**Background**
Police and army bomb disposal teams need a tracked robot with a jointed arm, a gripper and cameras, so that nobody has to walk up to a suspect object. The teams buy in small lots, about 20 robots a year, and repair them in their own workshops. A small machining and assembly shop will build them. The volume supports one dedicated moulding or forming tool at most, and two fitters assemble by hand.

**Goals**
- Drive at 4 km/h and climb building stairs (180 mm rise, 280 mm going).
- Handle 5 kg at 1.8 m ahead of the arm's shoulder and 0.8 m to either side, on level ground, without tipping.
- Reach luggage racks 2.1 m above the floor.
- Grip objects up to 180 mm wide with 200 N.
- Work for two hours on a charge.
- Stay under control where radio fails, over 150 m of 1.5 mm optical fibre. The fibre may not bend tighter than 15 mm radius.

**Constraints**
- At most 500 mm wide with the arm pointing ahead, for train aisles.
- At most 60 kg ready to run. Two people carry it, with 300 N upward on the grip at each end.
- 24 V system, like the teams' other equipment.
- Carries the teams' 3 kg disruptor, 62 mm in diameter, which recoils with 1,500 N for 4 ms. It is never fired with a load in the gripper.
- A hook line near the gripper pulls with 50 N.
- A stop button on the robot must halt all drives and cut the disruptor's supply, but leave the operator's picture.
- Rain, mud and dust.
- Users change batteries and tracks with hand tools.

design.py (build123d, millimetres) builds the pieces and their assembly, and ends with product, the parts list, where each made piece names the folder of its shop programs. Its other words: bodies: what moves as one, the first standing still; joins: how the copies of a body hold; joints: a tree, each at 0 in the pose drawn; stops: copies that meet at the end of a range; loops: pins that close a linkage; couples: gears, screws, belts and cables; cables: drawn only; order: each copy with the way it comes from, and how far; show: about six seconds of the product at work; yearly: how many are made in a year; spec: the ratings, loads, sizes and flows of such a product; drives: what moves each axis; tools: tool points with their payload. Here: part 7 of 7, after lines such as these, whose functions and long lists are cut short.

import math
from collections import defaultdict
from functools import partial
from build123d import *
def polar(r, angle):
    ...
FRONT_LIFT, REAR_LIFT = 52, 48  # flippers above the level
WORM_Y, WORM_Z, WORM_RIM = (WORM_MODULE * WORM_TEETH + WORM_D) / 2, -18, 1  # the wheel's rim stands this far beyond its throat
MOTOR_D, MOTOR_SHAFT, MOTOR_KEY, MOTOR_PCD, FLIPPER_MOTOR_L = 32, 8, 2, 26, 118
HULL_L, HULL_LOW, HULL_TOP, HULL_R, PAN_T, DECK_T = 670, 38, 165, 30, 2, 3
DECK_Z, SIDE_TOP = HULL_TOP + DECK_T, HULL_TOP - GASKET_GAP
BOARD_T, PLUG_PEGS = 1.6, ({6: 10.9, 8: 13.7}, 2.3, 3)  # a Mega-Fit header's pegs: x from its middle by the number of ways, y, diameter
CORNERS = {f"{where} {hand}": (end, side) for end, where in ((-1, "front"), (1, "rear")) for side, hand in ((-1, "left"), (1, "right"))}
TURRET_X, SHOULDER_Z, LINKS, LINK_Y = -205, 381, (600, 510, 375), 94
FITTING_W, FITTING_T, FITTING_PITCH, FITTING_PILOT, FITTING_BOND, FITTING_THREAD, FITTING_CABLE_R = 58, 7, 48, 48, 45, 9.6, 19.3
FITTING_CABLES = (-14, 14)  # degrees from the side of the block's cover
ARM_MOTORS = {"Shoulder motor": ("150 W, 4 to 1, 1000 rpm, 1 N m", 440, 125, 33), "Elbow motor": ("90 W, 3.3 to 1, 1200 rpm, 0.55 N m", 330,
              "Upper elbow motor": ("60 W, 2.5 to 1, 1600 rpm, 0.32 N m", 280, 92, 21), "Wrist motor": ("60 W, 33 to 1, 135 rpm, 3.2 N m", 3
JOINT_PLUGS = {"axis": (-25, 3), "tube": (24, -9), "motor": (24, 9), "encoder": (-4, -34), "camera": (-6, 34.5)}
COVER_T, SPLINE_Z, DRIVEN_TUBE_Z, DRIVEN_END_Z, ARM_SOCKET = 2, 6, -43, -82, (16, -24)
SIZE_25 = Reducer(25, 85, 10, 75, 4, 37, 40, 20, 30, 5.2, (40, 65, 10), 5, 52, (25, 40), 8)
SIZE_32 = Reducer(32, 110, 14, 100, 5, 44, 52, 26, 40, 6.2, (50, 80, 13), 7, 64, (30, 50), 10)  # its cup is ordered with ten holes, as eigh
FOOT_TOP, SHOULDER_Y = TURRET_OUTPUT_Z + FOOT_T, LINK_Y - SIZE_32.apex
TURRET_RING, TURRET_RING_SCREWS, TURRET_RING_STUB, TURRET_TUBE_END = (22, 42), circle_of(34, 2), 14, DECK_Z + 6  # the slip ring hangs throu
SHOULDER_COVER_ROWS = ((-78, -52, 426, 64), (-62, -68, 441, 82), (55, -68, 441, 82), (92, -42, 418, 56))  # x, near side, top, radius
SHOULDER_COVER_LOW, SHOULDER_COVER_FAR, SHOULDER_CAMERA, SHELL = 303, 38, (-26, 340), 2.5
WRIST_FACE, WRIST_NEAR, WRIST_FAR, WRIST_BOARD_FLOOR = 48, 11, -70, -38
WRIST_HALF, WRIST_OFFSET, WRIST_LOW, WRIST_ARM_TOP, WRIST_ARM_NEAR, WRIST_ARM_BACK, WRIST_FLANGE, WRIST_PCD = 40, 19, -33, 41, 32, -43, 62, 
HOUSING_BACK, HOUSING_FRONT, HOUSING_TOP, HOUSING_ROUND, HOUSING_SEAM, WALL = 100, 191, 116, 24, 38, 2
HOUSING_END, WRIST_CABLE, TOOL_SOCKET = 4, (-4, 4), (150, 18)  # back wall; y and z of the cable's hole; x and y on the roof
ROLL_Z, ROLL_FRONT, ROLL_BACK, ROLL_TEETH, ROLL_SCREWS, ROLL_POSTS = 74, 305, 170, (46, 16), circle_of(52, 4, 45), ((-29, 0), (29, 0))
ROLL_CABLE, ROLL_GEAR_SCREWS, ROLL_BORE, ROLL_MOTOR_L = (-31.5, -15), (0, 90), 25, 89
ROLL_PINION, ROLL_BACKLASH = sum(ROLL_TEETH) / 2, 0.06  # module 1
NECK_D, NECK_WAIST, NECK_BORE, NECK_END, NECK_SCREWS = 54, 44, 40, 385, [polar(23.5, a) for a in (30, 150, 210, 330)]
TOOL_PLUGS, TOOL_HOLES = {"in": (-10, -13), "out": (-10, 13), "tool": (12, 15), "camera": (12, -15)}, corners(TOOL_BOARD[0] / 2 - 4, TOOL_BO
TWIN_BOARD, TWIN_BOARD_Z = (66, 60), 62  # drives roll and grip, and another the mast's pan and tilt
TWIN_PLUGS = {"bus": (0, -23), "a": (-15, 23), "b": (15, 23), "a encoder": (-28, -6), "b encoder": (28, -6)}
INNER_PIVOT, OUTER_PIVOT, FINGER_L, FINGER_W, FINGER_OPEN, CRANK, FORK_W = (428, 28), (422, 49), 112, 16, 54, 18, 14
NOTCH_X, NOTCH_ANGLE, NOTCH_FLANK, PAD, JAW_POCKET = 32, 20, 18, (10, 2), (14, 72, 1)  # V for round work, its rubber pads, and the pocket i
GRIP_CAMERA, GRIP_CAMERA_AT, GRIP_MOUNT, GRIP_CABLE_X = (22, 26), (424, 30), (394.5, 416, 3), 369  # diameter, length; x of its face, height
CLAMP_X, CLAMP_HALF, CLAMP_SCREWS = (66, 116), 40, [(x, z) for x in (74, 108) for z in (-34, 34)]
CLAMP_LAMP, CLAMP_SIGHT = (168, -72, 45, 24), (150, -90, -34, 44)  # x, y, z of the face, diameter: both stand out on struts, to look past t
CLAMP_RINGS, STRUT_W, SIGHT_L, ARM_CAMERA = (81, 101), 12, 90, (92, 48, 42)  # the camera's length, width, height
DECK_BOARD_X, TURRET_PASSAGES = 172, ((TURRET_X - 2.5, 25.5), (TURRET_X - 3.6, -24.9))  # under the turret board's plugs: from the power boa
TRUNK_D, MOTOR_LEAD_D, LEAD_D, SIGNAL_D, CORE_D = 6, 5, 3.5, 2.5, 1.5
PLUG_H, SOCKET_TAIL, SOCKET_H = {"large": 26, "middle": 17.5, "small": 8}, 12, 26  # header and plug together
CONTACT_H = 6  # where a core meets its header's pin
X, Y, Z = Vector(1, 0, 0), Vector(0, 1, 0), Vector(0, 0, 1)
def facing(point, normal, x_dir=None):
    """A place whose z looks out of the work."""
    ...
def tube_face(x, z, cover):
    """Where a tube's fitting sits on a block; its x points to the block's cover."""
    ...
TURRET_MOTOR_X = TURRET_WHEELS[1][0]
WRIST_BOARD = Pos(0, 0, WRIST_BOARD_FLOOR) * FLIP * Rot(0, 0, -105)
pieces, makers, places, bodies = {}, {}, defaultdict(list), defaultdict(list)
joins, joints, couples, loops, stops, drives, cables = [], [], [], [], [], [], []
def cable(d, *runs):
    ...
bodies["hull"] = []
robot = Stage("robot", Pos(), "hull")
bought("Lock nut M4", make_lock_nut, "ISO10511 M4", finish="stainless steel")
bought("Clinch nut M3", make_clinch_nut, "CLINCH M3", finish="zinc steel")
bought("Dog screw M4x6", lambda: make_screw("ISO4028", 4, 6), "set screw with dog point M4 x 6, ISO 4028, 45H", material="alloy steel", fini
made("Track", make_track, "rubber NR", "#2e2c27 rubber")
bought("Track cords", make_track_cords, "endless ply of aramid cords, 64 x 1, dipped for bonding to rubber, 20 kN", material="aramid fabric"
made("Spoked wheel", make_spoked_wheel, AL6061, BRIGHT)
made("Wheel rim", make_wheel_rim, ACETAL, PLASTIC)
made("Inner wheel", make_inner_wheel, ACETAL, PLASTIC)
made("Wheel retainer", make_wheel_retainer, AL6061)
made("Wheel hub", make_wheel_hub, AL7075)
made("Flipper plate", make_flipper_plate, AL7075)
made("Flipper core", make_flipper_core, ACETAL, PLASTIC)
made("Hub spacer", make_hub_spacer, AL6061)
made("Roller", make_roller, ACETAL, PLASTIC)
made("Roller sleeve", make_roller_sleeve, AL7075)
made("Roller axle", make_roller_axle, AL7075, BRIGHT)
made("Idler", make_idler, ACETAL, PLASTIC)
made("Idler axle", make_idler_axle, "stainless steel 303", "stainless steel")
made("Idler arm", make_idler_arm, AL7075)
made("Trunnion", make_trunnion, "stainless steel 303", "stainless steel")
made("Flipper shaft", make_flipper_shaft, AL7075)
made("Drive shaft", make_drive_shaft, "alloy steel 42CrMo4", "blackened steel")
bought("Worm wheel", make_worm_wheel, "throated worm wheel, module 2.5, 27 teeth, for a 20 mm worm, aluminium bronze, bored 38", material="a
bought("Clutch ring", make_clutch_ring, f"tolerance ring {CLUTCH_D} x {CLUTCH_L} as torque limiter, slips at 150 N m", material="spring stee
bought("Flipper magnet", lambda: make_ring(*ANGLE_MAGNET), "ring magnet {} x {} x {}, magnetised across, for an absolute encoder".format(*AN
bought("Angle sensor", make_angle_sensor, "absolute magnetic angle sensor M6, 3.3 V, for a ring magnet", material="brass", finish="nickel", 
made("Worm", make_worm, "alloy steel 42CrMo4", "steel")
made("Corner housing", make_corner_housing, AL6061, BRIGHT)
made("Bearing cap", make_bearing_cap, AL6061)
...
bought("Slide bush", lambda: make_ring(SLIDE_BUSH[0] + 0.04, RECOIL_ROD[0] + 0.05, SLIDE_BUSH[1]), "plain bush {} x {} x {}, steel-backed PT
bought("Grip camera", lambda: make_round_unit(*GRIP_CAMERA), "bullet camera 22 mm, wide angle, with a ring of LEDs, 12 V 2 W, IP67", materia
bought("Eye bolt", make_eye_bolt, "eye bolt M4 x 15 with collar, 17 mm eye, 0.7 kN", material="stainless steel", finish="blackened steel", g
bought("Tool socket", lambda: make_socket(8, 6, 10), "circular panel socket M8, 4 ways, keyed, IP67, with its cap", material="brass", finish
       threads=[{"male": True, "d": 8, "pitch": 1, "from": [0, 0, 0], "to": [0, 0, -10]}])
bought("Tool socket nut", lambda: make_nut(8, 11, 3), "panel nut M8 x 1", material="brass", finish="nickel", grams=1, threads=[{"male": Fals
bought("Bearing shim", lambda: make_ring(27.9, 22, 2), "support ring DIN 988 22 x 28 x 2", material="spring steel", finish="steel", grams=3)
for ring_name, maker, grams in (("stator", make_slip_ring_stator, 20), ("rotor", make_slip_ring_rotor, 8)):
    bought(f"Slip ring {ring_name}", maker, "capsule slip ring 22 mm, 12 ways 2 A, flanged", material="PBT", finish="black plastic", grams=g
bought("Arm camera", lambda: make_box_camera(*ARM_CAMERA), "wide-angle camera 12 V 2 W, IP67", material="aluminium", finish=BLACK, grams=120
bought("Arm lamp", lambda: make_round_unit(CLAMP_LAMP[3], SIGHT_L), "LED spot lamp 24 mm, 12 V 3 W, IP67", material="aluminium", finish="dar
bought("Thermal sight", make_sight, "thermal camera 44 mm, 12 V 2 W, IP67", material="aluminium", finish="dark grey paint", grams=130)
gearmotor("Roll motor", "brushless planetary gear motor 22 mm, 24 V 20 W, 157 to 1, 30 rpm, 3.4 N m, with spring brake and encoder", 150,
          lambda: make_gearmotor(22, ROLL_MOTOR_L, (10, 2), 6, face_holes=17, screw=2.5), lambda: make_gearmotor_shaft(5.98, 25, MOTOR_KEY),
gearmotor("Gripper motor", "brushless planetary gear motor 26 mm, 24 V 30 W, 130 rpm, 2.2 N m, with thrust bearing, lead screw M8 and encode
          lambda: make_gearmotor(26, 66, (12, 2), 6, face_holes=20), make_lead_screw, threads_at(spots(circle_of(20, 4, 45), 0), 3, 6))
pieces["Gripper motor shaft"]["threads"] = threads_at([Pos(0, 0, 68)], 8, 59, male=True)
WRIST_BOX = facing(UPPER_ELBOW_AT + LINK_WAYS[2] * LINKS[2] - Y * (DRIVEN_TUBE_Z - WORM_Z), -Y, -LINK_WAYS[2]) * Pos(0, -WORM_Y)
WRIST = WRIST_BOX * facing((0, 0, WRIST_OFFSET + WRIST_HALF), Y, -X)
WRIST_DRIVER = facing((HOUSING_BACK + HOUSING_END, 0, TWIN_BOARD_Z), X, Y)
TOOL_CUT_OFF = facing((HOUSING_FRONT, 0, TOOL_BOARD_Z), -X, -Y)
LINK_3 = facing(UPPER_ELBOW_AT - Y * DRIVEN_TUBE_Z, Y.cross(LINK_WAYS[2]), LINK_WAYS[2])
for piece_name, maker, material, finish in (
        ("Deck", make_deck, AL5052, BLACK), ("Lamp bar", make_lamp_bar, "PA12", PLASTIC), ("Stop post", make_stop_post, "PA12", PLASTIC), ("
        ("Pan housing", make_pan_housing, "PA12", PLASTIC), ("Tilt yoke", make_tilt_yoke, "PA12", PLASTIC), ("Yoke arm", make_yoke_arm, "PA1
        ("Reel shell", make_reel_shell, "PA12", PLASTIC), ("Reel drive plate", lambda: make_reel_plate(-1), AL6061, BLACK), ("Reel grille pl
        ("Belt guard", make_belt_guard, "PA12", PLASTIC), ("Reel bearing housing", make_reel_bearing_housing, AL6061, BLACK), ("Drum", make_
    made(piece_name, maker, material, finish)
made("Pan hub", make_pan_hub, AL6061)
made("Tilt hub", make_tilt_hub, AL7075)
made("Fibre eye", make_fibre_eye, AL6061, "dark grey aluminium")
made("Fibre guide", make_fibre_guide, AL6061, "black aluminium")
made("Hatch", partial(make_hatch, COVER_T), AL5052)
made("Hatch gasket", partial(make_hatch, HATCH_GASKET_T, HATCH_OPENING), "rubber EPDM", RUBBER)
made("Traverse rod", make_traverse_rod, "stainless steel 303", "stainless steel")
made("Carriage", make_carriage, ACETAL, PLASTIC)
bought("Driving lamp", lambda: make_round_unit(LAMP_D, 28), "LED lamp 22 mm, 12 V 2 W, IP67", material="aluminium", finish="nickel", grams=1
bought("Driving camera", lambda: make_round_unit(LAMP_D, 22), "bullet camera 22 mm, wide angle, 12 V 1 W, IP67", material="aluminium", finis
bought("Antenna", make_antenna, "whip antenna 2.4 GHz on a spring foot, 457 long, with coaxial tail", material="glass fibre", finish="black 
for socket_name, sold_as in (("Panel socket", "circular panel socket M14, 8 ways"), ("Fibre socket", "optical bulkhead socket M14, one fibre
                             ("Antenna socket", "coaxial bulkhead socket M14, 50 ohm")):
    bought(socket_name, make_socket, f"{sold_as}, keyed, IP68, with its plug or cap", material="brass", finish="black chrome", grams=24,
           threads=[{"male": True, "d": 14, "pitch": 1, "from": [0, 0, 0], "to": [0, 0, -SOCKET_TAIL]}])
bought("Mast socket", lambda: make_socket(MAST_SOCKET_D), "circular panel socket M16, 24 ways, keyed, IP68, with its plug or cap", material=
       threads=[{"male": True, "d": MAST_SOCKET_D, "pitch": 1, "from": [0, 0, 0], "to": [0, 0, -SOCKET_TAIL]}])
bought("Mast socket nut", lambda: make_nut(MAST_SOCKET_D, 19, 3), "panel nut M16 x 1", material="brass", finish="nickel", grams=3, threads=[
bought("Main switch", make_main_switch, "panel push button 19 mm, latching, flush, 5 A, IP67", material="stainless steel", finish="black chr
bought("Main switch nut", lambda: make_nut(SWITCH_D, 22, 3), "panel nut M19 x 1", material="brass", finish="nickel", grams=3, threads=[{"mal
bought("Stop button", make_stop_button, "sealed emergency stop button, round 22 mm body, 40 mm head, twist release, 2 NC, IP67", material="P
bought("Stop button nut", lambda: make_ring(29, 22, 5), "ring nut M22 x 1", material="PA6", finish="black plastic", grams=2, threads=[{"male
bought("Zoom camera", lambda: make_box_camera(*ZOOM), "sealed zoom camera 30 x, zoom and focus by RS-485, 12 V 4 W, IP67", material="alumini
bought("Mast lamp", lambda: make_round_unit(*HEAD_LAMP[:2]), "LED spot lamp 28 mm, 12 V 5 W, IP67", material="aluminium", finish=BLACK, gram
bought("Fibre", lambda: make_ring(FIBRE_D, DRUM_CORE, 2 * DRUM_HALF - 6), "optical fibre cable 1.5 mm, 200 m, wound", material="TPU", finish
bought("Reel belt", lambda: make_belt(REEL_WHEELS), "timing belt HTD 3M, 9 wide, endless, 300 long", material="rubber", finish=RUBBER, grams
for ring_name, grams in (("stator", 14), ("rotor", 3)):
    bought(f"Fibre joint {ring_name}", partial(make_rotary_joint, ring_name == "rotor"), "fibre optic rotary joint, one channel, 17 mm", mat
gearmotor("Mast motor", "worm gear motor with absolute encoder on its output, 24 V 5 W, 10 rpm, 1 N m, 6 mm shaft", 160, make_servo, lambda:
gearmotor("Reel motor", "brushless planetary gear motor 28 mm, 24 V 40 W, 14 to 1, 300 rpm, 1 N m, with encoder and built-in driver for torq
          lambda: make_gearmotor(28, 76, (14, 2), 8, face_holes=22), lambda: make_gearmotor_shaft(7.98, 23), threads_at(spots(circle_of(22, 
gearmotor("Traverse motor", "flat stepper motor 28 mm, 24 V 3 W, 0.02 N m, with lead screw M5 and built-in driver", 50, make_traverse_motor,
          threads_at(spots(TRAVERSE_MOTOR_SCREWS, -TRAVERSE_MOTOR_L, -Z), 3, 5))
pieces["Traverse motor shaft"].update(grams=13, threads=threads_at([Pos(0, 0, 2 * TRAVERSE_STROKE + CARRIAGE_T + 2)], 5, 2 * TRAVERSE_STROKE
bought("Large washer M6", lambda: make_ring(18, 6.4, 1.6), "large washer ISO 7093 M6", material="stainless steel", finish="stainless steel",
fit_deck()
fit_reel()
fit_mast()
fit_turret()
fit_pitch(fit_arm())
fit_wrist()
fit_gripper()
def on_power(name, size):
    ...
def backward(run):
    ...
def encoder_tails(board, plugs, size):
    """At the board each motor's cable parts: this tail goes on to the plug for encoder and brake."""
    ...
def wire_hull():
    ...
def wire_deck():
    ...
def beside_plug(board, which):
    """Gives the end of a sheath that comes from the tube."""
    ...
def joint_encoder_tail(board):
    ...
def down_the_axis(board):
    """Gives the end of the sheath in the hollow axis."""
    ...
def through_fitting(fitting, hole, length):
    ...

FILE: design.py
def wire_arm():
    base = robot.at(Pos(TURRET_X, 0))
    neck, board = base.at(Pos(), "turret"), base.at(TURRET_BOARD)
    into = lambda which: board.via(*[(*JOINT_PLUGS[which], BOARD_T + height, -Z) for height in (PLUG_H["middle"], CONTACT_H)])
    (x, y), low = TURRET_PASSAGES[1], DECK_Z - TURRET_RING[1]
    cable(TRUNK_D, robot.via(*on_power("arm", "middle"), (-66, 14, 116, -X), (-176, 22, 130, -X), (*TURRET_PASSAGES[0], HULL_TOP - 2, Z)), into("tube"))
    cable(4, robot.via((TURRET_X, 0, low, -Z), ((TURRET_X + x) / 2, y / 2, low + y / 2), (x, y, low, Z), (x, y, HULL_TOP - 2, Z)), into("axis"))
    cable(CORE_D, robot.via((TURRET_X + 3, 0, low, -Z), ((TURRET_X + x) / 2 + 3, y / 2, low + y / 2), (x + 3, y, low, Z), (x + 3, y, DECK_Z + 2, Z)), board.via((*JOINT_PLUGS["camera"], BOARD_T + PLUG_H["small"], -Z)))
    cable(MOTOR_LEAD_D, beside_plug(board, "motor"), base.via((34, 62, 192, X), (TURRET_MOTOR_X - 12, 17, 180, (0.6, -0.8, 0))))
    joint_encoder_tail(board)
    rise = lambda x: neck.via((x, 0, DECK_Z + TURRET_RING_STUB, Z), (x, 0, FOOT_TOP - 8, Z), (x, -16, FOOT_TOP + 14, (0, -1, 0.6)))  # these turn with the tube, and do not twist
    trunk = rise(SIGNAL_D / 2) + neck.via((0, -42, SHOULDER_Z - 30, Z), (0, -16, SHOULDER_Z, Y))
    cable(SIGNAL_D, rise(-TRUNK_D / 2), neck.via((-22, -32, SHOULDER_CAMERA[1] - 4), (SHOULDER_COVER_ROWS[0][0] + 22, *SHOULDER_CAMERA, -X)))
    for name, frame, r, link, output in (("shoulder", SHOULDER, SIZE_32, "link 1", None), ("elbow", ELBOW, SIZE_25, "link 1", "link 2"), ("upper elbow", UPPER_ELBOW, SIZE_25, "link 2", "link 3")):
        board, fitting = robot.at(frame * Pos(0, 0, r.floor + 40), link), robot.at(frame * tube_face(r.tube_face, r.apex, Z), link)
        length = ARM_MOTORS[f"{name.capitalize()} motor"][2]
        cable(MOTOR_LEAD_D, beside_plug(board, "motor"), through_fitting(fitting, 0, length - 30), fitting.via((*polar((MOTOR_D + MOTOR_LEAD_D) / 2, FITTING_CABLES[0]), length - 6, Z)))
        joint_encoder_tail(board)
        into_tube = beside_plug(board, "tube") + through_fitting(fitting, 1, length + 4)
        if not output:
            cable(TRUNK_D, trunk, backward(down_the_axis(board)))
            trunk = into_tube
            continue
        cable(TRUNK_D, trunk, backward(into_tube))
        driven = robot.at(frame * Rot(0, 0, output_turn[name]), output)
        fitting, out = driven.at(tube_face(r.tube_face, DRIVEN_TUBE_Z, -Z)), (0, 0, DRIVEN_TUBE_Z, -Z)
        hole = polar(FITTING_CABLE_R, FITTING_CABLES[0])
        trunk = down_the_axis(board) + driven.via(out) + fitting.via((*hole, -30, Z), (*hole, FITTING_BOND, Z))
    (x, y), top = JOINT_PLUGS["camera"], BOARD_T + PLUG_H["small"]
    cable(SIGNAL_D, board.via((x, y, top, Z), (x / 2, y / 2, top + 11), (0, 3.2, top - 4, -Z), (0, 3.2, -2.5, -Z)), driven.via(out, (ARM_SOCKET[0] - 4, -ARM_SOCKET[1] - 6, DRIVEN_END_Z + 8, (ARM_SOCKET[0], -ARM_SOCKET[1], 0))))
    link, socket = robot.at(LINK_3, "link 3"), (ARM_SOCKET[0], DRIVEN_END_Z - DRIVEN_TUBE_Z - COVER_T - SOCKET_H, ARM_SOCKET[1], -Y)
    for x, y, z, _ in (CLAMP_LAMP, CLAMP_SIGHT):
        cable(SIGNAL_D, link.via(socket, (32, -86, (3 * socket[2] + z) / 4), (x - SIGHT_L, y, z, X)))
    cable(SIGNAL_D, link.via(socket, (10, -84, 0, Z), (2, -40, 76), (sum(CLAMP_X) / 2 - 0.7 * ARM_CAMERA[0], -8, 83, X)))

    box, length = robot.at(WRIST_BOX, "link 3"), ARM_MOTORS["Wrist motor"][2]
    board, fitting, slot = box.at(WRIST_BOARD * Pos(0, 0, 6)), box.at(facing((WRIST_FACE, WORM_Y, WORM_Z), X, Y)), WORM_Y + FITTING_CABLE_R + 1
    hole = lambda k: fitting.via((*polar(FITTING_CABLE_R, FITTING_CABLES[k]), -14, Z))
    cable(TRUNK_D, trunk, backward(beside_plug(board, "tube") + box.via((-13, slot - 4, -42), (-1, slot + 7, -29)) + hole(1) + through_fitting(fitting, 1, length + 4)))
    cable(MOTOR_LEAD_D, beside_plug(board, "motor"), box.via((-4, slot - 5, -43), (7, slot + 4, -34)), hole(0), through_fitting(fitting, 0, length - 30), fitting.via((*polar((MOTOR_D + MOTOR_LEAD_D) / 2, FITTING_CABLES[0]), length - 6, Z)))
    joint_encoder_tail(board)
    (x, y), top = JOINT_PLUGS["camera"], BOARD_T + PLUG_H["small"]
    cable(CORE_D, board.via((x, y, top, Z), (x / 2, y / 2, top + 11), (0, 1.5, top - 4, -Z), (0, 1.5, -2.5, -Z)))  # the grip camera's video
    wrist, mouth = robot.at(WRIST, "wrist"), HOUSING_BACK + HOUSING_END + 6 + BOARD_T + PLUG_H["middle"]
    encoder_tails(wrist.at(WRIST_DRIVER * Pos(0, 0, 6)), TWIN_PLUGS, "middle")
    plug = lambda which, way=X: wrist.via((mouth, TWIN_PLUGS[which][0], TWIN_BOARD_Z + TWIN_PLUGS[which][1], way))
    tool = lambda which, way=Z, size="middle": wrist.at(TOOL_CUT_OFF).via((*TOOL_PLUGS[which], 6 + BOARD_T + PLUG_H[size], way))
    cable(TRUNK_D, down_the_axis(board), wrist.via((0, 8 - WRIST_HALF, 0, Y), (30, *WRIST_CABLE, X), (HOUSING_BACK + HOUSING_END, *WRIST_CABLE, X)), tool("in", -Z))
    cable(4, tool("out"), plug("bus", -X))
    cable(SIGNAL_D, tool("tool", size="small"), wrist.via((156, 8, 30), (142, 26, 62, Z), (*TOOL_SOCKET, HOUSING_TOP - 10, Z)))
    y, low, ring = ROLL_CABLE[0], ROLL_Z + ROLL_CABLE[1], HOUSING_FRONT - 42
    cable(SIGNAL_D, plug("a"), wrist.via((141, -20, low + 9), (ROLL_BACK - 10, y, low, X), (HOUSING_FRONT + 16, y, low, X), (268, -12.2, ROLL_Z - ROLL_PINION - 2, X)))
    cable(SIGNAL_D, plug("b"), wrist.via((ring, 6, ROLL_Z + 5, X)))
    cable(2, tool("camera", size="small"), wrist.via((150, -20, 0), (138, -12, 54, Z), (ring, -5, ROLL_Z - 4, X)))
    roll, beside_motor = wrist.at(Pos(0, 0, ROLL_Z), "roll"), -16.5
    cable(SIGNAL_D, roll.via((HOUSING_FRONT - 9, 0, 0), (NECK_END - 66, 0, 0)))
    cable(2, roll.via((HOUSING_FRONT - 9, -5, 0, X), (ROLL_FRONT - 5, -8, 0, X), (ROLL_FRONT + 18, beside_motor, 0, X), (GRIP_CABLE_X - 8, beside_motor, 0, X), (GRIP_CABLE_X, 2.5 - NECK_D / 2, 0, -Y), (GRIP_CABLE_X, -1 - NECK_D / 2, 0, -Y),
                      (GRIP_CABLE_X + 7, -34.5, 0, X), (GRIP_MOUNT[0], -GRIP_CAMERA_AT[1], 0, X), (GRIP_CAMERA_AT[0] - GRIP_CAMERA[1], -GRIP_CAMERA_AT[1], 0, X)))


# Rails
#   Battery, 25.2 V, 60 A: two packs, each on a blind-mate plug and 4 mm2 cores, behind a 30 A fuse on the power board. The fuses lie under the deck's hatch.
#   Control, 25.2 V, 3 A: from the battery rail through a 5 A fuse and the main switch, to the converters and the safety relay.
#   Drives, 25.2 V, 60 A: from the battery rail through the contactor, on screw terminals and two 10 mm2 leads. A diode takes braking current back to the packs while it is open.
#   Both contacts of the stop button go to the safety relay, which also watches the contactor's mirror contact. It drops the contactor: all brakes close, and the tool's socket goes dead.
#   Only a reset from the operator's console, through the computer, starts the drives again: the relay first charges the rail through a resistor, and the contactor follows.
#   Each corner has a 20 A fuse, and two 1.5 mm2 PTFE cores a pole in Mega-Fit plugs, which bear 32 A against its motors' 26 A peak; each phase has two such contacts too.
#   The arm has 10 A and two 0.5 mm2 cores a pole, the deck 5 A. The computer keeps each branch under its fuse: lifting 5 kg with shoulder and both elbows takes 9 A.
#   12 V, twice 3 A, and 5 V, 1 A: converters on the power board, left on by the stop button. One 12 V rail feeds computer and radio,
#   the other the lamps and the arm's cameras; 5 V feeds the Ethernet switch. The computer feeds the hull's and the mast's cameras, and switches the mast's lamp.
#   Tool, 12 V, 1 A: made on the wrist's tool board from the drive rail, behind a 1 A fuse. Two relays on it open all four ways of the tool's socket, CAN too, when that rail drops.
# Drivers; each motor's cable holds its phases, its brake's pair and its encoder's wires
#   Track motor (20 A peak) and flipper motor (6 A): the corner's driver board, on a cable with the drive rail and CAN. It also reads the flipper's angle sensor.
#   Turret, shoulder, elbow, upper elbow and wrist motors (9 A at most, on 0.75 mm2): the joint's own board, which also reads its ring magnet.
#   The arm's trunk cable (drive rail, 12 V, CAN, video) passes the turret's slip ring, and runs from board to board through the hollow axes and the tubes.
#   The turret's camera plugs into the turret's board, through that slip ring; the arm's camera and the thermal sight into the upper elbow's; the grip camera, through the wrist's slip ring
#   and the tool board, into the wrist's. A switch on each board puts one at a time on the video line.
#   Roll motor with its brake, and grip motor (2 A, each through a shunt): the wrist's twin board. The grip motor and its camera take 11 of the slip ring's 12 ways.
#   Pan and tilt motors (1 A): the deck's twin board. Of the mast socket's 24 ways they take 13, the camera's supply and video 3, its RS-485 for zoom and focus 2, and the lamp 2.
#   The wrist's tool socket gives the tool's 12 V and CAN to the arming and firing unit that comes with a disruptor
#   The reel's motors have their own drivers; its fibre reaches the switch through a rotary joint and an optical socket. There is no fan: the hull's walls and the blocks shed the heat.
#   On each board, plugs with unlike supplies differ in series or in their number of ways.
#   Plugs are too large for the hollow axes, so the crimped contacts go into their housings after threading. Where two cables are drawn to one plug they are spliced there
wire_hull()
wire_deck()
wire_arm()

if __name__ == "__main__":
    part = {name: make() for name, make in makers.items()}
    assembly = Compound(children=[
        *[at * part["Hull side"] for at in places["Hull side"]],  # Hull side
        *[at * part["Pack plug"] for at in places["Pack plug"]],  # Pack plug
        *[at * part["Socket nut"] for at in places["Socket nut"]],  # Socket nut
        *[at * part["Corner housing"] for at in places["Corner housing"]],  # Corner housing
        *[at * part["Bearing 6806 outer ring"] for at in places["Bearing 6806 outer ring"]],  # Bearing 6806 outer ring
        *[at * part["Bearing 6806 inner ring"] for at in places["Bearing 6806 inner ring"]],  # Bearing 6806 inner ring
        *[at * part["Wheel spacer"] for at in places["Wheel spacer"]],  # Wheel spacer
        *[at * part["Flipper magnet"] for at in places["Flipper magnet"]],  # Flipper magnet
        *[at * part["Worm"] for at in places["Worm"]],  # Worm
        *[at * part["Worm wheel"] for at in places["Worm wheel"]],  # Worm wheel
        *[at * part["Bearing 7902 outer ring"] for at in places["Bearing 7902 outer ring"]],  # Bearing 7902 outer ring
        *[at * part["Bearing 7902 inner ring"] for at in places["Bearing 7902 inner ring"]],  # Bearing 7902 inner ring
        *[at * part["Flipper motor case"] for at in places["Flipper motor case"]],  # Flipper motor case
        *[at * part["Flipper motor shaft"] for at in places["Flipper motor shaft"]],  # Flipper motor shaft
        *[at * part["Cap screw M3x10"] for at in places["Cap screw M3x10"]],  # Cap screw M3x10
        *[at * part["Worm shim"] for at in places["Worm shim"]],  # Worm shim
        *[at * part["Worm cap"] for at in places["Worm cap"]],  # Worm cap
        *[at * part["Cap screw M3x8"] for at in places["Cap screw M3x8"]],  # Cap screw M3x8
        *[at * part["Angle sensor"] for at in places["Angle sensor"]],  # Angle sensor
        *[at * part["Bearing cap"] for at in places["Bearing cap"]],  # Bearing cap
        *[at * part["Cap shim"] for at in places["Cap shim"]],  # Cap shim
        *[at * part["Bearing 6808 outer ring"] for at in places["Bearing 6808 outer ring"]],  # Bearing 6808 outer ring
        *[at * part["Bearing 6808 inner ring"] for at in places["Bearing 6808 inner ring"]],  # Bearing 6808 inner ring
        *[at * part["Shaft seal"] for at in places["Shaft seal"]],  # Shaft seal
        *[at * part["Button screw M4x16"] for at in places["Button screw M4x16"]],  # Button screw M4x16
        *[at * part["Flipper shaft"] for at in places["Flipper shaft"]],  # Flipper shaft
        *[at * part["Drive shaft"] for at in places["Drive shaft"]],  # Drive shaft
        *[at * part["Bearing 6904 outer ring"] for at in places["Bearing 6904 outer ring"]],  # Bearing 6904 outer ring
        *[at * part["Bearing 6904 inner ring"] for at in places["Bearing 6904 inner ring"]],  # Bearing 6904 inner ring
        *[at * part["Inner wheel"] for at in places["Inner wheel"]],  # Inner wheel
        *[at * part["Wheel retainer"] for at in places["Wheel retainer"]],  # Wheel retainer
        *[at * part["Button screw M3x10"] for at in places["Button screw M3x10"]],  # Button screw M3x10
        *[at * part["Circlip 40"] for at in places["Circlip 40"]],  # Circlip 40
        *[at * part["Clutch ring"] for at in places["Clutch ring"]],  # Clutch ring
        *[at * part["Circlip 30"] for at in places["Circlip 30"]],  # Circlip 30
        *[at * part["Flipper core"] for at in places["Flipper core"]],  # Flipper core
        *[at * part["Roller sleeve"] for at in places["Roller sleeve"]],  # Roller sleeve
        *[at * part["Flipper plate"] for at in places["Flipper plate"]],  # Flipper plate
        *[at * part["Hub spacer"] for at in places["Hub spacer"]],  # Hub spacer
        *[at * part["Button screw M4x22"] for at in places["Button screw M4x22"]],  # Button screw M4x22
        *[at * part["Lock nut M4"] for at in places["Lock nut M4"]],  # Lock nut M4
        *[at * part["Idler axle"] for at in places["Idler axle"]],  # Idler axle
        *[at * part["Idler"] for at in places["Idler"]],  # Idler
        *[at * part["Bearing 688 outer ring"] for at in places["Bearing 688 outer ring"]],  # Bearing 688 outer ring
        *[at * part["Bearing 688 inner ring"] for at in places["Bearing 688 inner ring"]],  # Bearing 688 inner ring
        *[at * part["Trunnion"] for at in places["Trunnion"]],  # Trunnion
        *[at * part["Tensioner rod"] for at in places["Tensioner rod"]],  # Tensioner rod
        *[at * part["Nut M6"] for at in places["Nut M6"]],  # Nut M6
        *[at * part["Idler arm"] for at in places["Idler arm"]],  # Idler arm
        *[at * part["Button screw M4x10"] for at in places["Button screw M4x10"]],  # Button screw M4x10
        *[at * part["Button screw M4x28"] for at in places["Button screw M4x28"]],  # Button screw M4x28
        *[at * part["Roller axle"] for at in places["Roller axle"]],  # Roller axle
        *[at * part["Bearing 608 outer ring"] for at in places["Bearing 608 outer ring"]],  # Bearing 608 outer ring
        *[at * part["Bearing 608 inner ring"] for at in places["Bearing 608 inner ring"]],  # Bearing 608 inner ring
        *[at * part["Roller"] for at in places["Roller"]],  # Roller
        *[at * part["Black countersunk screw M4x16"] for at in places["Black countersunk screw M4x16"]],  # Black countersunk screw M4x16
        *[at * part["Button screw M5x25"] for at in places["Button screw M5x25"]],  # Button screw M5x25
        *[at * part["Wheel hub"] for at in places["Wheel hub"]],  # Wheel hub
        *[at * part["Hub washer"] for at in places["Hub washer"]],  # Hub washer
        *[at * part["Button screw M8x16"] for at in places["Button screw M8x16"]],  # Button screw M8x16
        *[at * part["Spoked wheel"] for at in places["Spoked wheel"]],  # Spoked wheel
        *[at * part["Wheel rim"] for at in places["Wheel rim"]],  # Wheel rim
        *[at * part["Black button screw M3x8"] for at in places["Black button screw M3x8"]],  # Black button screw M3x8
        *[at * part["Black button screw M5x16"] for at in places["Black button screw M5x16"]],  # Black button screw M5x16
        *[at * part["Track cords"] for at in places["Track cords"]],  # Track cords
        *[at * part["Track"] for at in places["Track"]],  # Track
        *[at * part["Drive motor case"] for at in places["Drive motor case"]],  # Drive motor case
        *[at * part["Drive motor shaft"] for at in places["Drive motor shaft"]],  # Drive motor shaft
        *[at * part["Cap screw M4x12"] for at in places["Cap screw M4x12"]],  # Cap screw M4x12
        *[at * part["Standoff M3x6"] for at in places["Standoff M3x6"]],  # Standoff M3x6
        *[at * part["Corner driver board"] for at in places["Corner driver board"]],  # Corner driver board
        *[at * part["Button screw M3x6"] for at in places["Button screw M3x6"]],  # Button screw M3x6
        *[at * part["Cross beam"] for at in places["Cross beam"]],  # Cross beam
        *[at * part["Button screw M4x12"] for at in places["Button screw M4x12"]],  # Button screw M4x12
        *[at * part["Axle beam"] for at in places["Axle beam"]],  # Axle beam
        *[at * part["Cap screw M6x20"] for at in places["Cap screw M6x20"]],  # Cap screw M6x20
        *[at * part["Belly pan"] for at in places["Belly pan"]],  # Belly pan
        *[at * part["Handle"] for at in places["Handle"]],  # Handle
        *[at * part["Handle plate"] for at in places["Handle plate"]],  # Handle plate
        *[at * part["Button screw M6x16"] for at in places["Button screw M6x16"]],  # Button screw M6x16
        *[at * part["Tray mount"] for at in places["Tray mount"]],  # Tray mount
        *[at * part["Tray"] for at in places["Tray"]],  # Tray
        *[at * part["Clinch nut M3"] for at in places["Clinch nut M3"]],  # Clinch nut M3
        *[at * part["Computer"] for at in places["Computer"]],  # Computer
        *[at * part["Radio"] for at in places["Radio"]],  # Radio
        *[at * part["Ethernet switch"] for at in places["Ethernet switch"]],  # Ethernet switch
        *[at * part["Contactor"] for at in places["Contactor"]],  # Contactor
        *[at * part["Safety relay"] for at in places["Safety relay"]],  # Safety relay
        *[at * part["Power board"] for at in places["Power board"]],  # Power board
        *[at * part["Button screw M3x8"] for at in places["Button screw M3x8"]],  # Button screw M3x8
        *[at * part["Battery case"] for at in places["Battery case"]],  # Battery case
        *[at * part["Battery pack"] for at in places["Battery pack"]],  # Battery pack
        *[at * part["Black button screw M4x10"] for at in places["Black button screw M4x10"]],  # Black button screw M4x10
        *[at * part["Cap screw M4x16"] for at in places["Cap screw M4x16"]],  # Cap screw M4x16
        *[at * part["Deck"] for at in places["Deck"]],  # Deck
        *[at * part["Deck gasket"] for at in places["Deck gasket"]],  # Deck gasket
        *[at * part["Cable bush 12"] for at in places["Cable bush 12"]],  # Cable bush 12
        *[at * part["Main switch"] for at in places["Main switch"]],  # Main switch
        *[at * part["Main switch nut"] for at in places["Main switch nut"]],  # Main switch nut
        *[at * part["Lamp bar"] for at in places["Lamp bar"]],  # Lamp bar
        *[at * part["Driving lamp"] for at in places["Driving lamp"]],  # Driving lamp
        *[at * part["Driving camera"] for at in places["Driving camera"]],  # Driving camera
        *[at * part["Tapping screw 2.9x13"] for at in places["Tapping screw 2.9x13"]],  # Tapping screw 2.9x13
        *[at * part["Antenna"] for at in places["Antenna"]],  # Antenna
        *[at * part["Button screw M6x12"] for at in places["Button screw M6x12"]],  # Button screw M6x12
        *[at * part["Panel socket"] for at in places["Panel socket"]],  # Panel socket
        *[at * part["Mast socket"] for at in places["Mast socket"]],  # Mast socket
        *[at * part["Mast socket nut"] for at in places["Mast socket nut"]],  # Mast socket nut
        *[at * part["Fibre socket"] for at in places["Fibre socket"]],  # Fibre socket
        *[at * part["Antenna socket"] for at in places["Antenna socket"]],  # Antenna socket
        *[at * part["Stop post"] for at in places["Stop post"]],  # Stop post
        *[at * part["Stop button"] for at in places["Stop button"]],  # Stop button
        *[at * part["Stop button nut"] for at in places["Stop button nut"]],  # Stop button nut
        *[at * part["Mast foot"] for at in places["Mast foot"]],  # Mast foot
        *[at * part["Standoff M3x6 short stud"] for at in places["Standoff M3x6 short stud"]],  # Standoff M3x6 short stud
        *[at * part["Twin driver board"] for at in places["Twin driver board"]],  # Twin driver board
        *[at * part["Hatch gasket"] for at in places["Hatch gasket"]],  # Hatch gasket
        *[at * part["Hatch"] for at in places["Hatch"]],  # Hatch
        *[at * part["Reel shell"] for at in places["Reel shell"]],  # Reel shell
        *[at * part["Fibre guide"] for at in places["Fibre guide"]],  # Fibre guide
        *[at * part["Drum"] for at in places["Drum"]],  # Drum
        *[at * part["Drum shaft"] for at in places["Drum shaft"]],  # Drum shaft
        *[at * part["Cap screw M3x12"] for at in places["Cap screw M3x12"]],  # Cap screw M3x12
        *[at * part["Fibre"] for at in places["Fibre"]],  # Fibre
        *[at * part["Reel grille plate"] for at in places["Reel grille plate"]],  # Reel grille plate
        *[at * part["Reel bearing housing"] for at in places["Reel bearing housing"]],  # Reel bearing housing
        *[at * part["Tapping screw 2.9x9.5"] for at in places["Tapping screw 2.9x9.5"]],  # Tapping screw 2.9x9.5
        *[at * part["Fibre joint stator"] for at in places["Fibre joint stator"]],  # Fibre joint stator
        *[at * part["Fibre joint rotor"] for at in places["Fibre joint rotor"]],  # Fibre joint rotor
        *[at * part["Reel drive plate"] for at in places["Reel drive plate"]],  # Reel drive plate
        *[at * part["Reel motor case"] for at in places["Reel motor case"]],  # Reel motor case
        *[at * part["Reel motor shaft"] for at in places["Reel motor shaft"]],  # Reel motor shaft
        *[at * part["Button screw M3x4"] for at in places["Button screw M3x4"]],  # Button screw M3x4
        *[at * part["Traverse motor case"] for at in places["Traverse motor case"]],  # Traverse motor case
        *[at * part["Traverse motor shaft"] for at in places["Traverse motor shaft"]],  # Traverse motor shaft
        *[at * part["Carriage"] for at in places["Carriage"]],  # Carriage
        *[at * part["Fibre eye"] for at in places["Fibre eye"]],  # Fibre eye
        *[at * part["Traverse rod"] for at in places["Traverse rod"]],  # Traverse rod
        *[at * part["Timing pulley 24"] for at in places["Timing pulley 24"]],  # Timing pulley 24
        *[at * part["Set screw M3x4"] for at in places["Set screw M3x4"]],  # Set screw M3x4
        *[at * part["Reel belt"] for at in places["Reel belt"]],  # Reel belt
        *[at * part["Large washer M6"] for at in places["Large washer M6"]],  # Large washer M6
        *[at * part["Button screw M6x20"] for at in places["Button screw M6x20"]],  # Button screw M6x20
        *[at * part["Belt guard"] for at in places["Belt guard"]],  # Belt guard
        *[at * part["Pan hub"] for at in places["Pan hub"]],  # Pan hub
        *[at * part["Bearing 6802 outer ring"] for at in places["Bearing 6802 outer ring"]],  # Bearing 6802 outer ring
        *[at * part["Bearing 6802 inner ring"] for at in places["Bearing 6802 inner ring"]],  # Bearing 6802 inner ring
        *[at * part["Mast post"] for at in places["Mast post"]],  # Mast post
        *[at * part["Circlip 15"] for at in places["Circlip 15"]],  # Circlip 15
        *[at * part["Pan housing"] for at in places["Pan housing"]],  # Pan housing
        *[at * part["Mast motor case"] for at in places["Mast motor case"]],  # Mast motor case
        *[at * part["Mast motor shaft"] for at in places["Mast motor shaft"]],  # Mast motor shaft
        *[at * part["Set screw M4x5"] for at in places["Set screw M4x5"]],  # Set screw M4x5
        *[at * part["Camera head"] for at in places["Camera head"]],  # Camera head
        *[at * part["Tilt hub"] for at in places["Tilt hub"]],  # Tilt hub
        *[at * part["Zoom camera"] for at in places["Zoom camera"]],  # Zoom camera
        *[at * part["Mast lamp"] for at in places["Mast lamp"]],  # Mast lamp
        *[at * part["Tilt yoke"] for at in places["Tilt yoke"]],  # Tilt yoke
        *[at * part["Countersunk screw M3x6"] for at in places["Countersunk screw M3x6"]],  # Countersunk screw M3x6
        *[at * part["Dowel pin 6x14"] for at in places["Dowel pin 6x14"]],  # Dowel pin 6x14
        *[at * part["Yoke arm"] for at in places["Yoke arm"]],  # Yoke arm
        *[at * part["Bearing 686 outer ring"] for at in places["Bearing 686 outer ring"]],  # Bearing 686 outer ring
        *[at * part["Bearing 686 inner ring"] for at in places["Bearing 686 inner ring"]],  # Bearing 686 inner ring
        *[at * part["Tapping screw 2.9x16"] for at in places["Tapping screw 2.9x16"]],  # Tapping screw 2.9x16
        *[at * part["Yoke lid"] for at in places["Yoke lid"]],  # Yoke lid
        *[at * part["Turret gasket"] for at in places["Turret gasket"]],  # Turret gasket
        *[at * part["Turret slip ring stator"] for at in places["Turret slip ring stator"]],  # Turret slip ring stator
        *[at * part["Turret slip ring rotor"] for at in places["Turret slip ring rotor"]],  # Turret slip ring rotor
        *[at * part["Standoff M3x30 short stud"] for at in places["Standoff M3x30 short stud"]],  # Standoff M3x30 short stud
        *[at * part["Joint board"] for at in places["Joint board"]],  # Joint board
        *[at * part["Turret plate"] for at in places["Turret plate"]],  # Turret plate
        *[at * part["Turret reducer housing"] for at in places["Turret reducer housing"]],  # Turret reducer housing
        *[at * part["Turret reducer output"] for at in places["Turret reducer output"]],  # Turret reducer output
        *[at * part["Turret reducer input"] for at in places["Turret reducer input"]],  # Turret reducer input
        *[at * part["Timing pulley 60"] for at in places["Timing pulley 60"]],  # Timing pulley 60
        *[at * part["Cap screw M3x16"] for at in places["Cap screw M3x16"]],  # Cap screw M3x16
        *[at * part["Standoff M3x40"] for at in places["Standoff M3x40"]],  # Standoff M3x40
        *[at * part["Turret motor plate"] for at in places["Turret motor plate"]],  # Turret motor plate
        *[at * part["Turret motor case"] for at in places["Turret motor case"]],  # Turret motor case
        *[at * part["Turret motor shaft"] for at in places["Turret motor shaft"]],  # Turret motor shaft
        *[at * part["Turret belt"] for at in places["Turret belt"]],  # Turret belt
        *[at * part["Turret post"] for at in places["Turret post"]],  # Turret post
        *[at * part["Cap screw M6x110"] for at in places["Cap screw M6x110"]],  # Cap screw M6x110
        *[at * part["Turret cover left"] for at in places["Turret cover left"]],  # Turret cover left
        *[at * part["Turret cover right"] for at in places["Turret cover right"]],  # Turret cover right
        *[at * part["Turret foot"] for at in places["Turret foot"]],  # Turret foot
        *[at * part["Turret guide tube"] for at in places["Turret guide tube"]],  # Turret guide tube
        *[at * part["Turret seal"] for at in places["Turret seal"]],  # Turret seal
        *[at * part["Dowel pin 5x16"] for at in places["Dowel pin 5x16"]],  # Dowel pin 5x16
        *[at * part["Encoder magnet"] for at in places["Encoder magnet"]],  # Encoder magnet
        *[at * part["Shoulder plate"] for at in places["Shoulder plate"]],  # Shoulder plate
        *[at * part["Cap screw M5x20"] for at in places["Cap screw M5x20"]],  # Cap screw M5x20
        *[at * part["Reducer housing 32"] for at in places["Reducer housing 32"]],  # Reducer housing 32
        *[at * part["Crossed roller 32 outer ring"] for at in places["Crossed roller 32 outer ring"]],  # Crossed roller 32 outer ring
        *[at * part["Crossed roller 32 inner ring"] for at in places["Crossed roller 32 inner ring"]],  # Crossed roller 32 inner ring
        *[at * part["Race clamp 32"] for at in places["Race clamp 32"]],  # Race clamp 32
        *[at * part["Countersunk screw M4x16"] for at in places["Countersunk screw M4x16"]],  # Countersunk screw M4x16
        *[at * part["Race shim 32"] for at in places["Race shim 32"]],  # Race shim 32
        *[at * part["Friction shim 32"] for at in places["Friction shim 32"]],  # Friction shim 32
        *[at * part["Output hub 32"] for at in places["Output hub 32"]],  # Output hub 32
        *[at * part["Guide tube 32"] for at in places["Guide tube 32"]],  # Guide tube 32
        *[at * part["Flexspline 32"] for at in places["Flexspline 32"]],  # Flexspline 32
        *[at * part["Cup washer 32"] for at in places["Cup washer 32"]],  # Cup washer 32
        *[at * part["Cap screw M6x50"] for at in places["Cap screw M6x50"]],  # Cap screw M6x50
        *[at * part["Bearing 6702 outer ring"] for at in places["Bearing 6702 outer ring"]],  # Bearing 6702 outer ring
        *[at * part["Bearing 6702 inner ring"] for at in places["Bearing 6702 inner ring"]],  # Bearing 6702 inner ring
        *[at * part["Circular spline 32"] for at in places["Circular spline 32"]],  # Circular spline 32
        *[at * part["Shoulder block"] for at in places["Shoulder block"]],  # Shoulder block
        *[at * part["Input shaft 32"] for at in places["Input shaft 32"]],  # Input shaft 32
        *[at * part["Wave generator 32"] for at in places["Wave generator 32"]],  # Wave generator 32
        *[at * part["Dog screw M4x6"] for at in places["Dog screw M4x6"]],  # Dog screw M4x6
        *[at * part["Bevel wheel"] for at in places["Bevel wheel"]],  # Bevel wheel
        *[at * part["Dowel pin 4x28"] for at in places["Dowel pin 4x28"]],  # Dowel pin 4x28
        *[at * part["Diamond pin 4x19"] for at in places["Diamond pin 4x19"]],  # Diamond pin 4x19
        *[at * part["Cap screw M5x30"] for at in places["Cap screw M5x30"]],  # Cap screw M5x30
        *[at * part["Shoulder block cover"] for at in places["Shoulder block cover"]],  # Shoulder block cover
        *[at * part["Shoulder motor flange"] for at in places["Shoulder motor flange"]],  # Shoulder motor flange
        *[at * part["Parallel key"] for at in places["Parallel key"]],  # Parallel key
        *[at * part["Motor flange"] for at in places["Motor flange"]],  # Motor flange
        *[at * part["Shoulder motor case"] for at in places["Shoulder motor case"]],  # Shoulder motor case
        *[at * part["Shoulder motor shaft"] for at in places["Shoulder motor shaft"]],  # Shoulder motor shaft
        *[at * part["Countersunk screw M3x12"] for at in places["Countersunk screw M3x12"]],  # Countersunk screw M3x12
        *[at * part["Bevel pinion"] for at in places["Bevel pinion"]],  # Bevel pinion
        *[at * part["Driven block"] for at in places["Driven block"]],  # Driven block
        *[at * part["Reducer housing 25"] for at in places["Reducer housing 25"]],  # Reducer housing 25
        *[at * part["Crossed roller 25 outer ring"] for at in places["Crossed roller 25 outer ring"]],  # Crossed roller 25 outer ring
        *[at * part["Crossed roller 25 inner ring"] for at in places["Crossed roller 25 inner ring"]],  # Crossed roller 25 inner ring
        *[at * part["Race clamp 25"] for at in places["Race clamp 25"]],  # Race clamp 25
        *[at * part["Joint seal"] for at in places["Joint seal"]],  # Joint seal
        *[at * part["Race shim 25"] for at in places["Race shim 25"]],  # Race shim 25
        *[at * part["Friction shim 25"] for at in places["Friction shim 25"]],  # Friction shim 25
        *[at * part["Output hub 25"] for at in places["Output hub 25"]],  # Output hub 25
        *[at * part["Guide tube 25"] for at in places["Guide tube 25"]],  # Guide tube 25
        *[at * part["Flexspline 25"] for at in places["Flexspline 25"]],  # Flexspline 25
        *[at * part["Cup washer 25"] for at in places["Cup washer 25"]],  # Cup washer 25
        *[at * part["Cap screw M6x40"] for at in places["Cap screw M6x40"]],  # Cap screw M6x40
        *[at * part["Circular spline 25"] for at in places["Circular spline 25"]],  # Circular spline 25
        *[at * part["Elbow block"] for at in places["Elbow block"]],  # Elbow block
        *[at * part["Input shaft 25"] for at in places["Input shaft 25"]],  # Input shaft 25
        *[at * part["Wave generator 25"] for at in places["Wave generator 25"]],  # Wave generator 25
        *[at * part["Dowel pin 4x20"] for at in places["Dowel pin 4x20"]],  # Dowel pin 4x20
        *[at * part["Diamond pin 4x15"] for at in places["Diamond pin 4x15"]],  # Diamond pin 4x15
        *[at * part["Cap screw M4x25"] for at in places["Cap screw M4x25"]],  # Cap screw M4x25
        *[at * part["Elbow block cover"] for at in places["Elbow block cover"]],  # Elbow block cover
        *[at * part["Driven block cover"] for at in places["Driven block cover"]],  # Driven block cover
        *[at * part["Elbow motor case"] for at in places["Elbow motor case"]],  # Elbow motor case
        *[at * part["Elbow motor shaft"] for at in places["Elbow motor shaft"]],  # Elbow motor shaft
        *[at * part["Tube fitting"] for at in places["Tube fitting"]],  # Tube fitting
        *[at * part["Arm tube 1"] for at in places["Arm tube 1"]],  # Arm tube 1
        *[at * part["Upper elbow block"] for at in places["Upper elbow block"]],  # Upper elbow block
        *[at * part["Upper elbow block cover"] for at in places["Upper elbow block cover"]],  # Upper elbow block cover
        *[at * part["Socket cover"] for at in places["Socket cover"]],  # Socket cover
        *[at * part["Upper elbow motor case"] for at in places["Upper elbow motor case"]],  # Upper elbow motor case
        *[at * part["Upper elbow motor shaft"] for at in places["Upper elbow motor shaft"]],  # Upper elbow motor shaft
        *[at * part["Arm tube 2"] for at in places["Arm tube 2"]],  # Arm tube 2
        *[at * part["Shoulder cover"] for at in places["Shoulder cover"]],  # Shoulder cover
        *[at * part["Turret camera"] for at in places["Turret camera"]],  # Turret camera
        *[at * part["Wrist block"] for at in places["Wrist block"]],  # Wrist block
        *[at * part["Wrist spacer"] for at in places["Wrist spacer"]],  # Wrist spacer
        *[at * part["Bearing shim"] for at in places["Bearing shim"]],  # Bearing shim
        *[at * part["Wrist shaft"] for at in places["Wrist shaft"]],  # Wrist shaft
        *[at * part["Wrist block cover"] for at in places["Wrist block cover"]],  # Wrist block cover
        *[at * part["Wrist motor case"] for at in places["Wrist motor case"]],  # Wrist motor case
        *[at * part["Wrist motor shaft"] for at in places["Wrist motor shaft"]],  # Wrist motor shaft
        *[at * part["Arm tube 3"] for at in places["Arm tube 3"]],  # Arm tube 3
        *[at * part["Camera clamp"] for at in places["Camera clamp"]],  # Camera clamp
        *[at * part["Sight clamp"] for at in places["Sight clamp"]],  # Sight clamp
        *[at * part["Arm camera"] for at in places["Arm camera"]],  # Arm camera
        *[at * part["Arm lamp"] for at in places["Arm lamp"]],  # Arm lamp
        *[at * part["Thermal sight"] for at in places["Thermal sight"]],  # Thermal sight
        *[at * part["Tapping screw 2.9x22"] for at in places["Tapping screw 2.9x22"]],  # Tapping screw 2.9x22
        *[at * part["Wrist arm"] for at in places["Wrist arm"]],  # Wrist arm
        *[at * part["Cable bush 24"] for at in places["Cable bush 24"]],  # Cable bush 24
        *[at * part["Button screw M5x12"] for at in places["Button screw M5x12"]],  # Button screw M5x12
        *[at * part["Wrist arm cover"] for at in places["Wrist arm cover"]],  # Wrist arm cover
        *[at * part["Wrist housing"] for at in places["Wrist housing"]],  # Wrist housing
        *[at * part["Tool socket"] for at in places["Tool socket"]],  # Tool socket
        *[at * part["Tool socket nut"] for at in places["Tool socket nut"]],  # Tool socket nut
        *[at * part["Gear plate"] for at in places["Gear plate"]],  # Gear plate
        *[at * part["Dowel pin 4x24"] for at in places["Dowel pin 4x24"]],  # Dowel pin 4x24
        *[at * part["Cable bush 6"] for at in places["Cable bush 6"]],  # Cable bush 6
        *[at * part["Roll motor case"] for at in places["Roll motor case"]],  # Roll motor case
        *[at * part["Roll motor shaft"] for at in places["Roll motor shaft"]],  # Roll motor shaft
        *[at * part["Cap screw M2.5x8"] for at in places["Cap screw M2.5x8"]],  # Cap screw M2.5x8
        *[at * part["Roll tube"] for at in places["Roll tube"]],  # Roll tube
        *[at * part["Roll shroud"] for at in places["Roll shroud"]],  # Roll shroud
        *[at * part["Eye bolt"] for at in places["Eye bolt"]],  # Eye bolt
        *[at * part["Roll shaft"] for at in places["Roll shaft"]],  # Roll shaft
        *[at * part["Cable bush 5"] for at in places["Cable bush 5"]],  # Cable bush 5
        *[at * part["Pinion cage"] for at in places["Pinion cage"]],  # Pinion cage
        *[at * part["Bearing 6701 outer ring"] for at in places["Bearing 6701 outer ring"]],  # Bearing 6701 outer ring
        *[at * part["Bearing 6701 inner ring"] for at in places["Bearing 6701 inner ring"]],  # Bearing 6701 inner ring
        *[at * part["Roll pinion"] for at in places["Roll pinion"]],  # Roll pinion
        *[at * part["Roll gear"] for at in places["Roll gear"]],  # Roll gear
        *[at * part["Cap screw M3x25"] for at in places["Cap screw M3x25"]],  # Cap screw M3x25
        *[at * part["Slip ring stator"] for at in places["Slip ring stator"]],  # Slip ring stator
        *[at * part["Slip ring rotor"] for at in places["Slip ring rotor"]],  # Slip ring rotor
        *[at * part["Tool board"] for at in places["Tool board"]],  # Tool board
        *[at * part["Tool cradle"] for at in places["Tool cradle"]],  # Tool cradle

        *[at * part["Slide bush"] for at in places["Slide bush"]],  # Slide bush
        *[at * part["Recoil housing"] for at in places["Recoil housing"]],  # Recoil housing
        *[at * part["Recoil rod"] for at in places["Recoil rod"]],  # Recoil rod
        *[at * part["Black cap screw M4x14"] for at in places["Black cap screw M4x14"]],  # Black cap screw M4x14
        *[at * part["Recoil damper case"] for at in places["Recoil damper case"]],  # Recoil damper case
        *[at * part["Recoil damper shaft"] for at in places["Recoil damper shaft"]],  # Recoil damper shaft
        *[at * part["Damper nut"] for at in places["Damper nut"]],  # Damper nut
        *[at * part["Gripper base"] for at in places["Gripper base"]],  # Gripper base
        *[at * part["Gripper motor case"] for at in places["Gripper motor case"]],  # Gripper motor case
        *[at * part["Gripper motor shaft"] for at in places["Gripper motor shaft"]],  # Gripper motor shaft
        *[at * part["Countersunk screw M3x10"] for at in places["Countersunk screw M3x10"]],  # Countersunk screw M3x10
        *[at * part["Button screw M3x12"] for at in places["Button screw M3x12"]],  # Button screw M3x12
        *[at * part["Gripper nut"] for at in places["Gripper nut"]],  # Gripper nut
        *[at * part["Dowel pin 4x32"] for at in places["Dowel pin 4x32"]],  # Dowel pin 4x32
        *[at * part["Jaw"] for at in places["Jaw"]],  # Jaw
        *[at * part["Jaw pad"] for at in places["Jaw pad"]],  # Jaw pad
        *[at * part["Dowel pin 5x24"] for at in places["Dowel pin 5x24"]],  # Dowel pin 5x24
        *[at * part["Inner finger link"] for at in places["Inner finger link"]],  # Inner finger link
        *[at * part["Outer finger link"] for at in places["Outer finger link"]],  # Outer finger link
        *[at * part["Gripper cheek"] for at in places["Gripper cheek"]],  # Gripper cheek
        *[at * part["Dowel pin 5x32"] for at in places["Dowel pin 5x32"]],  # Dowel pin 5x32
        *[at * part["Grip camera mount"] for at in places["Grip camera mount"]],  # Grip camera mount
        *[at * part["Grip camera"] for at in places["Grip camera"]],  # Grip camera
        *[at * part["Black button screw M4x12"] for at in places["Black button screw M4x12"]],  # Black button screw M4x12
    ])


def flippers(lift):
    """Degrees above the level; at 14 their first rollers stand on the floor."""
    return {f"{name} flipper": -end * side * (lift - (FRONT_LIFT if end < 0 else REAR_LIFT)) for name, (end, side) in CORNERS.items()}


def tracks(ahead):
    return {f"{name} drive": -side * ahead for name, (_, side) in CORNERS.items()}


product = {
    "name": "Tracked bomb disposal robot",
    "yearly": 20,
    "pieces": pieces, "bodies": dict(bodies), "joins": joins, "joints": joints, "couples": couples, "loops": loops, "stops": stops, "drives": drives, "cables": cables,
    "order": robot.steps,
    # Each joint has its whole range; the computer keeps links, flippers and mast apart, from their absolute angles.
    # Against tipping it works out the centre of mass from those angles, with the full 5 kg counted in the gripper, and takes the slope from its inertial unit.
    # It allows no move that brings the plumb line within 15 degrees of an edge of the tracks' footprint, which leaves 0.1 g for braking and 9 degrees for rough ground.
    # On the level 5 kg then reach 0.95 m from the turret ahead with the flippers raised, 1 m to the side, and full stretch ahead with all flippers 20 degrees down, where 23 degrees are left.
    # It also limits the speed to what could not lift the centre of mass over that edge if the stop button closed all brakes at once: 0.4 m/s at the limit, the full 1.4 ahead with the arm stowed.
    "tools": [{"on": "Jaw-1", "at": robot.at(WRIST).point(INNER_PIVOT[0] + FINGER_L + NOTCH_X, 0, ROLL_Z), "payload_kg": 5}],
    "show": [
        {"move": {**flippers(14), **tracks(400), "reel": -1080, "traverse": 2025, "pan": 50}, "seconds": 1.2},
        {"move": {"shoulder": 70, "elbow": 50, "upper elbow": -30, "wrist": 30, "pan": -30, "tilt": 30}, "seconds": 1.4},
        {"move": {"shoulder": 80, "elbow": 3, "upper elbow": -22, "wrist": 25, "roll": 90, "pan": 0, "tilt": -25}, "seconds": 1.2},
        {"move": {"grip": 5200}, "seconds": 0.8},
        {"move": {"turret": 50, "shoulder": 40, "elbow": 25, "upper elbow": -10, "wrist": -20, **flippers(40), **tracks(100), "reel": -270, "traverse": 3540}, "seconds": 1.6},
    ],
    # The mass is an estimate: about 50 kg, and 4 kg for the reel.
    "spec": {"grams": 54000, "volts": 24,
             "loads": [*[{"on": f"Handle-{k}", "newtons": 300, "way": [0, 0, 1]} for k in (1, 2)], {"on": "Tool cradle-1", "newtons": 1500, "way": [1, 0, 0]}, {"on": "Eye bolt-1", "newtons": 50}]},
}
